**Background**

Small kitchen and gift shops want an oval bentwood box with a lid, in the Nordic craft manner, for wrapped butter, dry food or keepsakes. It stands on a shelf or table and is carried about the house by the top. Boxes of this sort often lose their lids when lifted, or jam in damp weather. This one must do neither.

**Goals**

- Hold at least 0.35 litre.
- Weigh no more than 100 g empty.
- Be carried in one hand from the top with 1 kg inside, without the lid coming away.
- Open without tools, with a push or pull of no more than 15 N, and close with a simple press.
- Survive a careless push of 35 N on whatever the user works to open it.
- Let the lid come right off, so that the inside can be wiped.
- Keep crumbs in and most dust out. It need not hold liquid.
- Last ten years at several openings a day.

**Constraints**

- The closed box must go into a stock gift carton measuring 170 × 100 × 120 mm inside (length, width, height).
- It lives indoors at 35 to 60 % relative humidity and must open and close all year.
- Surfaces inside must suit dry food, with no coating that taints.
- Volume is 300 a year, in small batches. Tooling must make sense at that number.
- This is a premium craft product. Looks and feel come before cost, but hand time still counts.

---

## What the box has to survive

- **Carrying.** 1 kg of contents and the box itself make about 11 N at the handle. If the lid is held at both ends, each end takes 5.5 N.
- **Opening.** At most 15 N, thousands of times, so the working stress must stay well below breaking.
- **A careless push.** 35 N.
- **The seasons.** 35 to 60 % humidity moves wood by about 4 points of moisture. Wood hardly moves along the grain, but it does across it.

## Keeping the lid on

| Option | Verdict |
|---|---|
| Lid plugged into the wall by friction | A pine plug 68 mm wide moves 68 × 4 × 0.15 % = 0.4 mm over the year. It jams or drops off. |
| Hinge and hook | The lid stays on the box, and the screws have only a thin wall to bite in. |
| One fixed catch, one sprung | Works, but the user must find the right end, and the lid can't be pressed straight down. |
| A sprung wooden post at each end | Chosen. Either end opens, and a press closes both. |

The carrying handle could be a bail on the wall, which would spare the latch the load. It would have to reach round the lid and be swung aside at each opening. A loop on the lid is simpler, so the catches must carry.

## A thin band for the body

The wall is one maple strip, 1.6 mm thick and 64 mm high, bent to an oval of 134 × 71 mm (72.7 mm over the lap). The end radius is 29 mm, so the bending strain is 0.8 / 28.2 = 2.8 %, which suits hot, wet wood. A 2.4 mm wall would add about 14 g and use most of the mass margin.

The ends lap by 52 mm on the front. The inner end tapers over 30 mm to 0.5 mm, leaving only a small step inside. Four copper tacks in a column and one near the inner end close the lap.

The bottom is 6 mm pine. Eight 2 mm pegs enter its edge at mid-thickness, with 2 mm of wood above and below each hole.

## Posts that are their own springs

Each post is 8 mm thick, with upright grain. A tack 24 mm above the floor and a peg at 3 mm hold it to the wall. Above the tack the leg is free to bend, and the wall gives with it. The leg widens from 3.5 mm at the foot to 4.5 mm under the rim.

The horn stands 36.5 mm above the lid, giving the thumb a long lever. I estimate 9 N at the tip to free the lid. At the tack hole that gives 9 × 76 / ((8 − 1.4) × 3.9² / 6) = 41 MPa, against about 109 MPa for maple.

The same sum at 35 N gives 159 MPa: the leg would break. So the post forks over the rim, and a tongue inside the wall stops it after 1.4 mm. At the catch that allows about 1.4 × 45 / 33 = 1.9 mm, and rather more because the leg curves. The catch overlaps the lid by 1.6 mm. The horn's belly, 6 mm higher, overlaps it by 2.0 mm, and there the stop allows about 1.4 × 51 / 33 = 2.2 mm. Once stopped, the tongue bears with at most 35 × 76 / 33 = 81 N, and the leg sees (35 × 41.5 + 81 × 1.5) / 27 = 58 MPa under the fork.

The wall's grain runs round the box, so an upright pull bends it in its weak direction. A maple cleat, 50 × 12 × 1.8 mm with upright grain, backs it behind each post. The tongue lands on the cleat.

A notch in the rim, 8.4 mm wide, takes sideways knocks on the horn.

## Getting the lid in and out

The lid has an open slot at each end. In closing, the slot roots land on the horns where these slope about 24° from upright, and wedge them apart. The catch faces are level, so the carrying load has no slope to climb.

To open, one horn is thumbed back, that end is raised and the lid is drawn from under the other catch. On a level rim the lid would pivot at the far end of the wall, 8.9 mm outside the catch's nose. It would use up the 0.5 mm gap there at about 3°. The rim therefore falls away at 11° from the slot root outward.

## Room for the seasons

From the post's tack to the lid's top there are 44.5 mm of wood across the grain. Quartersawn, they grow 44.5 × 4 × 0.18 % = 0.32 mm, inside the 0.5 mm under the catch. Flat-sawn wood would grow about 0.6 mm, and bind if the box were built in dry air. The fork also has 0.5 mm over its notch.

Opening asks for more. Tilting the lid 10° takes 1.6 × tan 10° + 4.5 × (1 / cos 10° − 1) = 0.35 mm under the catch. With the growth that makes 0.67 mm, so the gap there must be raised to at least 0.7 mm.

The bottom has 0.1 mm all round. Fitted at middle moisture, it swells about 0.2 mm in width, which just closes that gap.

## Materials and processes at 300 a year

Moulds and dies won't pay. Bending forms, a router and simple drilling jigs will.

| Piece | Material | Process | What it asks of the shape |
|---|---|---|---|
| Wall | quartersawn maple | bent hot on a core, dried, trimmed in a nest | one thickness, tangent arcs, straight grain |
| Bottom | quartersawn pine | routed | flat board, grain lengthwise |
| Posts | maple | profiled on a router; catch and seat cut in a separate hold | grain along the leg, round fork root |
| Cleats | maple | routed from thin board | one flat face, one rounded |
| Lid | pine | routed in one set-up | flat underside, cutter radii in corners |
| Handle | ash | steamed and bent | inside radius of 5 thicknesses |
| Pegs, handle pins | maple dowel | sawn | stock diameters |

Bought parts are seven copper tacks, all 1.4 mm, in three lengths, and two copper roves. Holes shared by several pieces are drilled through all of them at assembly, so they line up.

## Building from the open foot

1. Drill the lap, then drive and clinch the five tacks.
2. Slide the posts down into their notches and slip the cleats up inside the forks.
3. Drill post, wall and cleat together. Drive the tacks and peen them over roves, reaching in through the open foot.
4. Push in the bottom, drill for the pegs and glue them.
5. Put the handle through the lid and glue a cross pin through each leg underneath.
6. Sand, stain and oil the outside. The inside stays bare for food.
7. Press the lid on and try both ends.

## Check against the brief

| Target | Verdict |
|---|---|
| Carton 170 × 100 × 120 mm | Met: 150.7 × 87 × 105 mm over lid and horns |
| 0.35 litre | Met: 72.7 cm² × 5.8 cm = 0.42 litre |
| 100 g | Met by calculation: about 80 g, of which the wall is 385 × 64 × 1.6 mm at 0.7 g/cm³ = 28 g |
| Carry 1 kg | To be tested. Leg and wall give, which opens each catch by an estimated 0.15 mm; the least overlap is 1.3 mm |
| Open with 15 N | To be tested; estimate 9 N |
| Close with a press | To be tested: the lid must wedge each horn back 2.0 mm, and the force for that isn't worked out |
| Careless 35 N | To be tested. The rim beside the notch is the weak spot, and I expect cracks from about 45 N |
| Lid comes off | Met before any swelling: there is no hinge, and the tilt takes 0.35 mm of the 0.5 mm gap |
| Crumbs and dust | To be tested. A wedge of up to 1.4 mm stays open under each end of the lid, and 0.8 mm between each slot root and its post |
| 35 to 60 % humidity | Not met yet: 0.32 mm growth fits the 0.5 mm gap with the lid closed, but growth and tilt together need 0.67 mm |
| Ten years | To be tested; the leg works at under 40 % of its strength |
| Food-safe inside | Not met yet: the wood and the roves are bare, but the seven tacks are painted and their points lie inside. They must be bare copper too before release, and their heads will then darken with age |
| Cost and hand time | Not costed; the hand work must be timed on a first batch |

The open wedges come with a lid that tilts, but they aren't settled: if crumbs get through, the lid needs a lip inside the rim at each end.

I accept two trade-offs. The overlap is 1.6 mm with the lid centred, but drops to 1.3 mm at one catch when the lid slides toward the other end. The handle's legs hang 7 mm into the box, so tall contents must leave them room.

design.py (build123d, millimetres) builds the pieces and their assembly, and ends with product, the parts list, where each made piece names the folder of its shop programs. Its other words: bodies: what moves as one, the first standing still; joins: how the copies of a body hold; joints: a tree, each at 0 in the pose drawn; after: joints that move first; holds_by: the pair that keeps a setting, or hand, or load; stops: copies that meet at the end of a range; order: each copy with the way it comes from, and how far; show: about six seconds of the product at work; comes_out: pulls right out; limbs: a latch, tab or flap that bends as part of its piece; carries: the load of its use; yearly: how many are made in a year; spec: the ratings, loads, sizes and flows of such a product; turn: leaves its place by turning.

FILE: design.py
"""Oval bentwood box (a Norwegian tine): the lid snaps under two horned posts, whose legs are the springs."""
from math import asin, cos, degrees, radians, sin

from build123d import *


# Wall: one quartersawn band, bent to a four-centre oval. Places "along" the front count from its middle, to the right.
BODY_L, BODY_W, WALL_H, END_R = 134, 71, 64, 29
WALL_T = 1.6
LAP_GAP = 0.05  # between the two layers
OUTER_END, BEVEL_L, BEVEL_TIP = 22, 2, 0.8
INNER_END, TAPER_L, TAPER_TIP = -30, 30, 0.5
RIM_FALL, TILT = 11, 10  # degrees: the rim falls toward each end, so that the lid can tilt so far under a catch
RIM_NOTCH_Z = 58  # each post is let into the rim down to here, which holds it sideways

# Tacks and pegs
TACK_HEAD, TACK_HEAD_T = 4, 0.3
TACK_D, CLINCH_L, CLINCH_T = 1.4, 1.6, 0.5
SEAM_ALONG, SEAM_Z, SEAM_PITCH, SEAM_TACKS = 5, 17, 12, 4
END_TACK_ALONG, END_TACK_Z = -21, 47
POST_TACK_Z = 24  # the leg bends above this tack
ROVE_D, ROVE_T, PEEN_D = 6, 0.5, 2.4
PEG_D, PEG_PITCH = 2, 30
PEG_HOLE, PEG_L, PEG_POINT, HOLE_EXTRA = 2.05, 12, 45, 1.5  # stock dowel, cut on the slant for a point

# Cleat: a strip inside the wall behind each post; its upright grain spreads the pull of tack and tongue
CLEAT_Z, CLEAT_L, CLEAT_W, CLEAT_T, CLEAT_R = 7, 50, 12, 1.8, 2

# Bottom
BOTTOM_T, BOTTOM_GAP, STEP_L = 6, 0.1, 2  # its edge steps in at the band's inner end

# Lid: the outline is given for one quarter
LID_L, LID_W, LID_T, LID_EDGE_T, LID_CHAMFER = 152, 87, 4.5, 2.5, 0.5
LID_SIDE_R, LID_SIDE_ANGLE = 200, 9
NOTCH, SHOULDER, EAR_R = (54.5, 30), (57.5, 32), 70
LID_CORNER_R = 1.5  # the notches keep a radius for the cutter
SLOT_ROOT, SLOT_PLAY, SLOT_R = 59.4, 0.4, 1.2

# Post: x from the middle of the box, z from the floor
POST_T, POST_H, FOOT_W, LEG_W, POST_CHAMFER, TIP_R = 8, 105, 3.5, 4.5, 0.5, 1.75
TIP_ANGLE, HORN_ANGLE, HOLLOW_R, BELLY_R, TIP_ROUND = 7, 38, 27, 24, 3
CATCH_OVERLAP, CATCH_GAP, NECK_GAP = 1.6, 0.5, 0.8
SEAT_H, SEAT_DEPTH, SEAT_RUN_OUT = 30, 0.3, 3  # the leg is hollowed to the wall
TONGUE_Z, STOP_PLAY = 54, 1.4  # the post forks over the rim; its tongue meets the cleat and stops the leg
SWELL_GAP = 0.5  # between the fork and the rim's notch

# Handle: sizes on its centre line
HANDLE_SPAN, HANDLE_RISE, HANDLE_CORNER_R, HANDLE_CROWN_R = 35, 24.5, 15.5, 25
HANDLE_T, HANDLE_W, HANDLE_EDGE_R = 2.8, 4.5, 1.2
HANDLE_TAIL, PIN_HOLE, PIN_L, GLUE_GAP = 7, 1.6, 10, 0.1  # under the lid

# Worked out
END_X = BODY_L / 2
SIDE_R = ((END_X - END_R) ** 2 + (BODY_W / 2) ** 2 - END_R**2) / (BODY_W - 2 * END_R)
SIDE_Y = SIDE_R - BODY_W / 2
SIDE_ANGLE = degrees(asin((END_X - END_R) / (SIDE_R - END_R)))
LAYER = WALL_T + LAP_GAP
LAP_R = SIDE_R + LAYER
RISE_R = (LAP_R**2 - END_X**2 - SIDE_Y**2) / (2 * (LAP_R - END_X))  # lifts the band onto its own inner end
LAP_ANGLE = degrees(asin((END_X - RISE_R) / (LAP_R - RISE_R)))
SEAM_GRIP = LAYER + WALL_T
END_GRIP = SEAM_GRIP - (WALL_T - TAPER_TIP) * (1 - (END_TACK_ALONG - INNER_END) / TAPER_L) ** 2
FOOT_Z = BOTTOM_T / 2
POST_BACK = END_X + LEG_W
CATCH_Z = WALL_H + LID_T + CATCH_GAP
NECK_X = SLOT_ROOT + NECK_GAP
SLOT_W = POST_T + SLOT_PLAY
INSIDE_R = END_R - WALL_T
FORK_Z = RIM_NOTCH_Z + SWELL_GAP
TONGUE_X = END_X - WALL_T - CLEAT_T - STOP_PLAY
SPREAD = round(degrees(STOP_PLAY / (CLEAT_Z + CLEAT_L - SEAT_H)), 1)  # how far a post bends to its stop
CROWN_R = ((LID_W / 2) ** 2 + (LID_T - LID_EDGE_T) ** 2) / (2 * (LID_T - LID_EDGE_T))
CROWN_ANGLE = degrees(asin((HANDLE_SPAN / 2 - HANDLE_CORNER_R) / (HANDLE_CROWN_R - HANDLE_CORNER_R)))
ARCH_H = HANDLE_CROWN_R - (HANDLE_CROWN_R - HANDLE_CORNER_R) * cos(radians(CROWN_ANGLE))
HANDLE_LEG = HANDLE_TAIL + LID_T + HANDLE_RISE - ARCH_H
HANDLE_BENDS = [(HANDLE_CORNER_R, 90 - CROWN_ANGLE), (HANDLE_CROWN_R, 2 * CROWN_ANGLE), (HANDLE_CORNER_R, 90 - CROWN_ANGLE)]
DOWN = (Align.CENTER, Align.CENTER, Align.MAX)


def front(along, out=0, z=0):
    """A plane on the front of the oval, or so far outside it; its normal points outward."""
    normal = Vector(sin(along / SIDE_R), -cos(along / SIDE_R))
    return Plane(Vector(0, SIDE_Y, z) + normal * (SIDE_R + out), x_dir=(0, 0, 1), z_dir=normal)


def both_ends(places):
    return [Rot(0, 0, turn) * place for turn in (0, 180) for place in places]


def leg_width(z):
    return FOOT_W + (LEG_W - FOOT_W) * z / FORK_Z


def on_post(z):
    return both_ends([Plane((END_X + leg_width(z), 0, z), x_dir=(0, 0, 1), z_dir=(1, 0, 0)).location])


SEAM_PLACES = [front(SEAM_ALONG, LAYER, SEAM_Z + k * SEAM_PITCH).location for k in range(SEAM_TACKS)]
END_TACK_PLACE = front(END_TACK_ALONG, LAYER, END_TACK_Z).location
PEG_ALONG = [SEAM_ALONG + k * PEG_PITCH for k in (-1, 0, 1)]
FRONT_PEGS = [front(along, LAYER if along < OUTER_END else 0, FOOT_Z).location for along in PEG_ALONG]
BACK_PEGS = [Rot(0, 0, 180) * front(along, 0, FOOT_Z).location for along in PEG_ALONG]
PEG_PLACES = on_post(FOOT_Z) + FRONT_PEGS + BACK_PEGS  # the first two pass through the posts' feet
POST_GRIP = leg_width(POST_TACK_Z) + WALL_T + CLEAT_T
CLEAT_PLACES = [place * Pos(0, 0, -POST_GRIP) for place in on_post(POST_TACK_Z)]
ROVE_PLACES = [place * Rot(180, 0, 0) for place in CLEAT_PLACES]
PIN_PLACES = both_ends([Location((HANDLE_SPAN / 2, 0, -PIN_HOLE / 2), (0, 90, 0))])


def band_bends(start=INNER_END, end=OUTER_END):
    """Outside radius and angle of each bend, anticlockwise from the inner end."""
    return [
        (SIDE_R, SIDE_ANGLE - degrees(start / SIDE_R)),
        (END_R, 180 - 2 * SIDE_ANGLE),
        (SIDE_R, 2 * SIDE_ANGLE),
        (END_R, 90 - SIDE_ANGLE),
        (RISE_R, 90 - LAP_ANGLE),
        (LAP_R, LAP_ANGLE + degrees(end / SIDE_R)),
    ]


def band_arcs(inset, start=INNER_END, end=OUTER_END):
    """The arcs that run so far inside the band's outer face."""
    point, way, arcs = front(start, -inset).origin, -front(start).y_dir, []
    for radius, angle in band_bends(start, end):
        arcs.append(JernArc(point, way, radius - inset, angle, mode=Mode.PRIVATE))
        point, way = arcs[-1] @ 1, arcs[-1] % 1
    return arcs


def taper_arc(gap=0):
    """The inside of the band's tapered end, from where it starts to its tip."""
    start = front(INNER_END + TAPER_L, -WALL_T - gap)
    return TangentArc(start.origin, front(INNER_END, -TAPER_TIP - gap).origin, tangent=start.y_dir, mode=Mode.PRIVATE)


def bevel_line():
    """The bevel on the band's outer end, from where it starts to its tip."""
    return Line(front(OUTER_END - BEVEL_L, LAYER).origin, front(OUTER_END, LAP_GAP + BEVEL_TIP).origin, mode=Mode.PRIVATE)


def make_wall():
    with BuildPart() as wall:
        with BuildSketch():
            with BuildLine():
                outside = band_arcs(0, end=OUTER_END - BEVEL_L)
                inside = band_arcs(WALL_T, start=INNER_END + TAPER_L)
                add([*outside, *inside, taper_arc(), bevel_line()])
                Line(taper_arc() @ 1, outside[0] @ 0)
                Line(bevel_line() @ 1, inside[-1] @ 1)
            make_face()
        extrude(amount=WALL_H)
        with BuildSketch(Plane.XZ):  # the rim's fall toward each end
            with Locations(Location((SLOT_ROOT, WALL_H), -RIM_FALL)):
                Rectangle(END_R, END_R, align=Align.MIN)
            mirror(about=Plane.YZ)
        extrude(amount=BODY_W, both=True, mode=Mode.SUBTRACT)
        with Locations((0, 0, WALL_H)):  # the notches for the posts
            Box(2 * POST_BACK, SLOT_W, WALL_H - RIM_NOTCH_Z, align=DOWN, mode=Mode.SUBTRACT)
        with Locations(*SEAM_PLACES, END_TACK_PLACE, *on_post(POST_TACK_Z)):
            Hole(TACK_D / 2, LEG_W + 2 * WALL_T)
        with Locations(*PEG_PLACES):
            Hole(PEG_HOLE / 2, PEG_L)
    return wall.part


def bottom_outline():
    with BuildSketch(mode=Mode.PRIVATE) as outline:
        with BuildLine():
            edge = band_arcs(WALL_T + BOTTOM_GAP, start=INNER_END + TAPER_L, end=INNER_END - STEP_L)
            taper = taper_arc(BOTTOM_GAP)
            add([*edge, taper])
            TangentArc(taper @ 1, edge[-1] @ 1, tangent=taper % 1)
        make_face()
    return outline.sketch


def make_bottom():
    with BuildPart() as bottom:
        extrude(bottom_outline(), amount=BOTTOM_T, dir=(0, 0, 1))
        with Locations(*PEG_PLACES):
            Hole(PEG_HOLE / 2, PEG_L + HOLE_EXTRA)
    return bottom.part


def horn_line():
    """Up the post's back, over the tip and down the horn to the nose of the catch; y is the height."""
    with BuildLine(mode=Mode.PRIVATE) as horn:
        Line((END_X + FOOT_W, 0), (POST_BACK, FORK_Z))
        back = Line((POST_BACK, FORK_Z), (POST_BACK, POST_H - TIP_R))
        tip = JernArc(back @ 1, back % 1, TIP_R, 180 - TIP_ANGLE)
        hollow = JernArc(tip @ 1, tip % 1, HOLLOW_R, TIP_ANGLE - HORN_ANGLE)
        belly = JernArc(hollow @ 1, hollow % 1, BELLY_R, HORN_ANGLE)
        TangentArc(belly @ 1, (SLOT_ROOT - CATCH_OVERLAP, CATCH_Z), tangent=belly % 1)
    return horn.wire()


def fork_line():
    """From the nose of the catch down the neck, round the tongue and the fork, to the leg."""
    with BuildLine(mode=Mode.PRIVATE) as fork:
        Polyline(horn_line() @ 1, (NECK_X, CATCH_Z), (NECK_X, TONGUE_Z), (TONGUE_X, TONGUE_Z), (TONGUE_X, FORK_Z))
        TangentArc((TONGUE_X, FORK_Z), (END_X, FORK_Z), tangent=(0, 1))
    return fork.wire()


def leg_line(top):
    """Down the leg's inner face from that height, and across its foot."""
    seat = END_X - SEAT_DEPTH
    return Polyline((END_X, top), (END_X, SEAT_H + SEAT_RUN_OUT), (seat, SEAT_H), (seat, 0), (END_X + FOOT_W, 0), mode=Mode.PRIVATE)


def make_post():
    with BuildPart() as post:
        with BuildSketch(Plane.XZ):
            with BuildLine():
                add([horn_line(), fork_line(), leg_line(FORK_Z)])
            make_face()
        extrude(amount=POST_T / 2, both=True)
        sides = post.faces().filter_by(Axis.Y).edges()
        chamfer(sides.filter_by(lambda edge: edge.center().Z > CATCH_Z + 1 or edge.center().X > END_X + FOOT_W), POST_CHAMFER)
        with BuildSketch(Plane.YZ) as end_view:
            Rectangle(POST_T, POST_H, align=(Align.CENTER, Align.MIN))
            fillet(end_view.vertices().group_by(Axis.Y)[-1], TIP_ROUND)
        extrude(amount=POST_BACK + 1, mode=Mode.INTERSECT)
        with Locations((END_X - END_R, 0, SEAT_H + SEAT_RUN_OUT)):  # the seat
            Cylinder(END_R, POST_H, rotation=(0, 0, 180), align=DOWN, mode=Mode.SUBTRACT)
        with Locations(on_post(POST_TACK_Z)[0]):
            Hole(TACK_D / 2, LEG_W)
        with Locations(on_post(FOOT_Z)[0]):
            Hole(PEG_HOLE / 2, LEG_W)
    return post.part


def cleat_outline():
    """The tack is at the origin, and x points up the wall."""
    return Pos(CLEAT_Z + CLEAT_L / 2 - POST_TACK_Z, 0) * RectangleRounded(CLEAT_L, CLEAT_W, CLEAT_R, mode=Mode.PRIVATE)


def make_cleat():
    with BuildPart() as cleat:
        with BuildSketch():
            add(cleat_outline())
            Circle(TACK_D / 2, mode=Mode.SUBTRACT)
        extrude(amount=CLEAT_T + 1)
        with BuildSketch(Plane.YZ):  # its back lies in the hollow of the wall
            with Locations((0, CLEAT_T - INSIDE_R)):
                Circle(INSIDE_R)
        extrude(amount=CLEAT_L, both=True, mode=Mode.INTERSECT)
    return cleat.part


def lid_outline(slots=True):
    ear, root = (LID_L / 2, SLOT_W / 2), (SLOT_ROOT, SLOT_W / 2)
    with BuildSketch(mode=Mode.PRIVATE) as outline:
        with BuildLine():
            side = JernArc((0, LID_W / 2), (1, 0), LID_SIDE_R, -LID_SIDE_ANGLE)
            TangentArc(side @ 1, NOTCH, tangent=side % 1)
            Line(NOTCH, SHOULDER)
            RadiusArc(SHOULDER, ear, EAR_R)
            Polyline(ear, *([root, (SLOT_ROOT, 0)] if slots else [(LID_L / 2, 0)]), (0, 0), side @ 0)
        make_face()
        fillet([outline.vertices().sort_by_distance(corner)[0] for corner in (NOTCH, SHOULDER, ear)], LID_CORNER_R)
        if slots:
            fillet(outline.vertices().sort_by_distance(root)[0], SLOT_R)
        mirror(about=Plane.XZ)
        mirror(about=Plane.YZ)
    return outline.sketch


def mortises():
    with BuildSketch(mode=Mode.PRIVATE) as holes:
        with GridLocations(HANDLE_SPAN, 0, 2, 1):
            RectangleRounded(HANDLE_T + GLUE_GAP, HANDLE_W + GLUE_GAP, HANDLE_EDGE_R + GLUE_GAP / 2)
    return holes.sketch


def make_lid():
    with BuildPart() as lid:
        extrude(lid_outline(slots=False), amount=LID_T + 1, dir=(0, 0, 1))
        with BuildSketch(Plane.YZ):  # the crown
            with Locations((0, LID_T - CROWN_R)):
                Circle(CROWN_R)
        extrude(amount=LID_L, both=True, mode=Mode.INTERSECT)
        chamfer(lid.faces().sort_by(Axis.Z)[-1].edges(), LID_CHAMFER)
        with BuildSketch():  # the slots keep square edges for the catches
            add(lid_outline())
            add(mortises(), mode=Mode.SUBTRACT)
        extrude(amount=LID_T + 1, mode=Mode.INTERSECT)
    return lid.part


def make_handle():
    """The lid's underside is at z = 0."""
    foot = (HANDLE_SPAN / 2, -HANDLE_TAIL)
    with BuildPart() as handle:
        with BuildLine(Plane.XZ):
            run = PolarLine(foot, HANDLE_LEG, 90)
            for radius, angle in HANDLE_BENDS:
                run = JernArc(run @ 1, run % 1, radius, angle)
            Line(run @ 1, (-foot[0], foot[1]))
        with BuildSketch(Plane.XY.offset(-HANDLE_TAIL)):
            with Locations((HANDLE_SPAN / 2, 0)):
                RectangleRounded(HANDLE_T, HANDLE_W, HANDLE_EDGE_R)
        sweep()
        with Locations(*PIN_PLACES):
            Hole(PIN_HOLE / 2, HANDLE_T)
    return handle.part


def make_peg():
    with BuildPart() as peg:
        Cylinder(PEG_D / 2, PEG_L + PEG_D, align=DOWN)
        split(bisect_by=Plane.XY.offset(-PEG_L).rotated((0, PEG_POINT, 0)))
    return peg.part


def make_handle_pin():
    with BuildPart() as pin:
        Cylinder((PIN_HOLE - GLUE_GAP) / 2, PIN_L)
    return pin.part


def make_tack(grip, peened=False):
    """A copper tack as set over that grip; the head bears on z = 0."""
    with BuildPart() as tack:
        with BuildSketch():
            Circle(TACK_HEAD / 2)
        extrude(amount=TACK_HEAD_T, taper=45)
        Cylinder(TACK_D / 2, grip + CLINCH_T, align=DOWN)
        with BuildSketch(Plane.XY.offset(-grip)):  # the point, peened over a rove or clinched across the grain
            if peened:
                Circle(PEEN_D / 2)
            else:
                Polygon((0, -TACK_D / 3), (TACK_D / 2 + CLINCH_L, 0), (0, TACK_D / 3), align=None)
        extrude(amount=-CLINCH_T)
    return tack.part


def make_rove():
    with BuildPart() as rove:
        with BuildSketch():
            Circle(ROVE_D / 2)
            Circle(TACK_D / 2, mode=Mode.SUBTRACT)
        extrude(amount=ROVE_T)
    return rove.part


if __name__ == "__main__":
    post, cleat, peg, pin, rove = make_post(), make_cleat(), make_peg(), make_handle_pin(), make_rove()
    seam_tack, post_tack = make_tack(SEAM_GRIP), make_tack(POST_GRIP + ROVE_T, peened=True)
    on_rim = Location((0, 0, WALL_H))
    assembly = Compound(children=[
        Location() * make_wall(),  # Wall-1
        *[place * seam_tack for place in SEAM_PLACES],  # Seam tack
        END_TACK_PLACE * make_tack(END_GRIP),  # End tack-1
        Location() * make_bottom(),  # Bottom-1
        *[place * peg for place in PEG_PLACES],  # Peg
        *[place * post for place in both_ends([Location()])],  # Post
        *[place * cleat for place in CLEAT_PLACES],  # Cleat
        *[place * post_tack for place in on_post(POST_TACK_Z)],  # Post tack
        *[place * rove for place in ROVE_PLACES],  # Rove
        on_rim * make_lid(),  # Lid-1
        on_rim * make_handle(),  # Handle-1
        *[on_rim * place * pin for place in PIN_PLACES],  # Handle pin
    ])


def driven(name, places, travel):
    """A step for each fastener, which comes in along its own axis."""
    return [{"put": [f"{name}-{k}"], "from": list(Plane(place).z_dir), "travel": travel} for k, place in enumerate(places, 1)]


HORNS = {"right horn": "Post-1", "left horn": "Post-2"}
APART, HOME = dict.fromkeys(HORNS, SPREAD), dict.fromkeys(HORNS, 0)
LIFT = POST_H - WALL_H + HANDLE_TAIL
TACK = {"material": "copper", "finish": "#56605a paint", "set": True}

product = {
    "name": "Oval bentwood box with snap lid",
    "yearly": 300,
    "pieces": {  # a finish that names another wood is a stain of that colour under the oil
        "Wall": {"folder": "wall", "material": "maple", "finish": "cherry"},
        "Bottom": {"folder": "bottom", "material": "pine", "finish": "pine"},
        "Peg": {"folder": "peg", "material": "maple", "finish": "walnut"},
        "Post": {"folder": "post", "material": "maple", "finish": "mahogany"},
        "Cleat": {"folder": "cleat", "material": "maple", "finish": "maple"},
        "Lid": {"folder": "lid", "material": "pine", "finish": "cherry"},
        "Handle": {"folder": "handle", "material": "ash", "finish": "walnut"},
        "Handle pin": {"folder": "handle_pin", "material": "maple", "finish": "maple"},
        "Seam tack": {"bought": "copper tack 1.4 x 5.6, clinched", **TACK},
        "End tack": {"bought": "copper tack 1.4 x 4.8, clinched", **TACK},
        "Post tack": {"bought": "copper tack 1.4 x 9.5, peened", **TACK},
        "Rove": {"bought": "copper rove (washer) 1.4 x 6 x 0.5", "material": "copper", "finish": "copper"},
    },
    "bodies": {"box": ["Wall-1"], "lid": ["Lid-1", "Handle-1", "Handle pin-1", "Handle pin-2"]},
    "joins": [
        *[[f"Seam tack-{k + 1}", "Wall-1", "stake"] for k in range(SEAM_TACKS)],  # these and the end tack are clinched
        ["End tack-1", "Wall-1", "stake"],
        *[[f"Peg-{k + 1}", piece, "glue"] for k in range(len(PEG_PLACES)) for piece in ("Wall-1", "Bottom-1")],
        *[[f"Post tack-{k}", f"Rove-{k}", "stake"] for k in (1, 2)],
        *[[f"Peg-{k}", f"Post-{k}", "glue"] for k in (1, 2)],
        ["Handle-1", "Lid-1", "glue"],
        *[[f"Handle pin-{k}", "Handle-1", "glue"] for k in (1, 2)],
    ],
    "limbs": [
        {"name": name, "of": copy, "box": [[0, -POST_T, SEAT_H], [POST_BACK + 1, POST_T, POST_H + 1]],
         "at": [side * (END_X + leg_width(SEAT_H) / 2), 0, SEAT_H], "axis": [0, side, 0], "range": [0, SPREAD]}
        for (name, copy), side in zip(HORNS.items(), (1, -1))
    ],
    "joints": [
        {"name": "lift", "type": "turn-slide", "on": "box", "moves": "lid", "at": [-SLOT_ROOT - NECK_GAP / 2, 0, WALL_H + LID_T], "axis": [0, 0, 1], "about": [0, -1, 0],
         "range": {"slide": [0, LIFT], "turn": [0, TILT]}, "comes_out": True, "after": APART, "holds_by": "hand"},
    ],
    "stops": [
        {"joint": "lift.slide", "at": 0, "between": ["Lid-1", "Wall-1"]},
        *[{"joint": name, "at": SPREAD, "between": [name, f"Cleat-{k}"]} for k, name in enumerate(HORNS, 1)],
    ],
    "order": [
        {"put": ["Wall-1"]},
        *driven("Seam tack", SEAM_PLACES, 10),
        *driven("End tack", [END_TACK_PLACE], 10),
        {"put": list(HORNS.values()), "from": [0, 0, 1], "travel": WALL_H + 1},
        {"put": ["Cleat-1", "Cleat-2"], "from": [0, 0, -1], "travel": WALL_H},  # post, wall and cleat are clamped and drilled as one
        *driven("Rove", ROVE_PLACES, 10),
        *driven("Post tack", on_post(POST_TACK_Z), 12),  # peened on an anvil that reaches in through the open foot
        {"put": ["Bottom-1"], "from": [0, 0, -1], "travel": 15},  # the box goes into the peg jig and is drilled as one
        *driven("Peg", PEG_PLACES, 15),
        {"group": "lid", "steps": [
            {"put": ["Lid-1"]},
            {"put": ["Handle-1"], "from": [0, 0, 1], "travel": 15},
            *driven("Handle pin", PIN_PLACES, 12),
        ]},
        {"put": ["@lid"], "from": [0, 0, 1], "travel": LIFT},
    ],
    "show": [
        {"move": {"right horn": SPREAD}, "seconds": 0.6},
        {"move": {"lift.turn": TILT}, "seconds": 1},
        {"move": {"right horn": 0, "left horn": SPREAD}, "seconds": 0.5},
        {"move": {"lift.slide": LIFT}, "seconds": 1.2},
        {"move": {"lift.turn": 0, **HOME}, "seconds": 0.6},
        {"move": APART, "seconds": 0.5},  # in closing, the lid itself wedges the horns apart
        {"move": {"lift.slide": 0}, "seconds": 1.2},
        {"move": HOME, "seconds": 0.4},
    ],
    "carries": [{"on": ["Bottom-1"], "newtons": 10}],

    "spec": {
        "size": [round(lid_outline().bounding_box().size.X, 1), LID_W, POST_H],
        "grams": 80,
        "loads": [{"on": "Handle-1", "newtons": 11, "way": [0, 0, 1], "at": [0, 0, WALL_H + LID_T + HANDLE_RISE]}],  # carried with 1 kg inside
    },
}
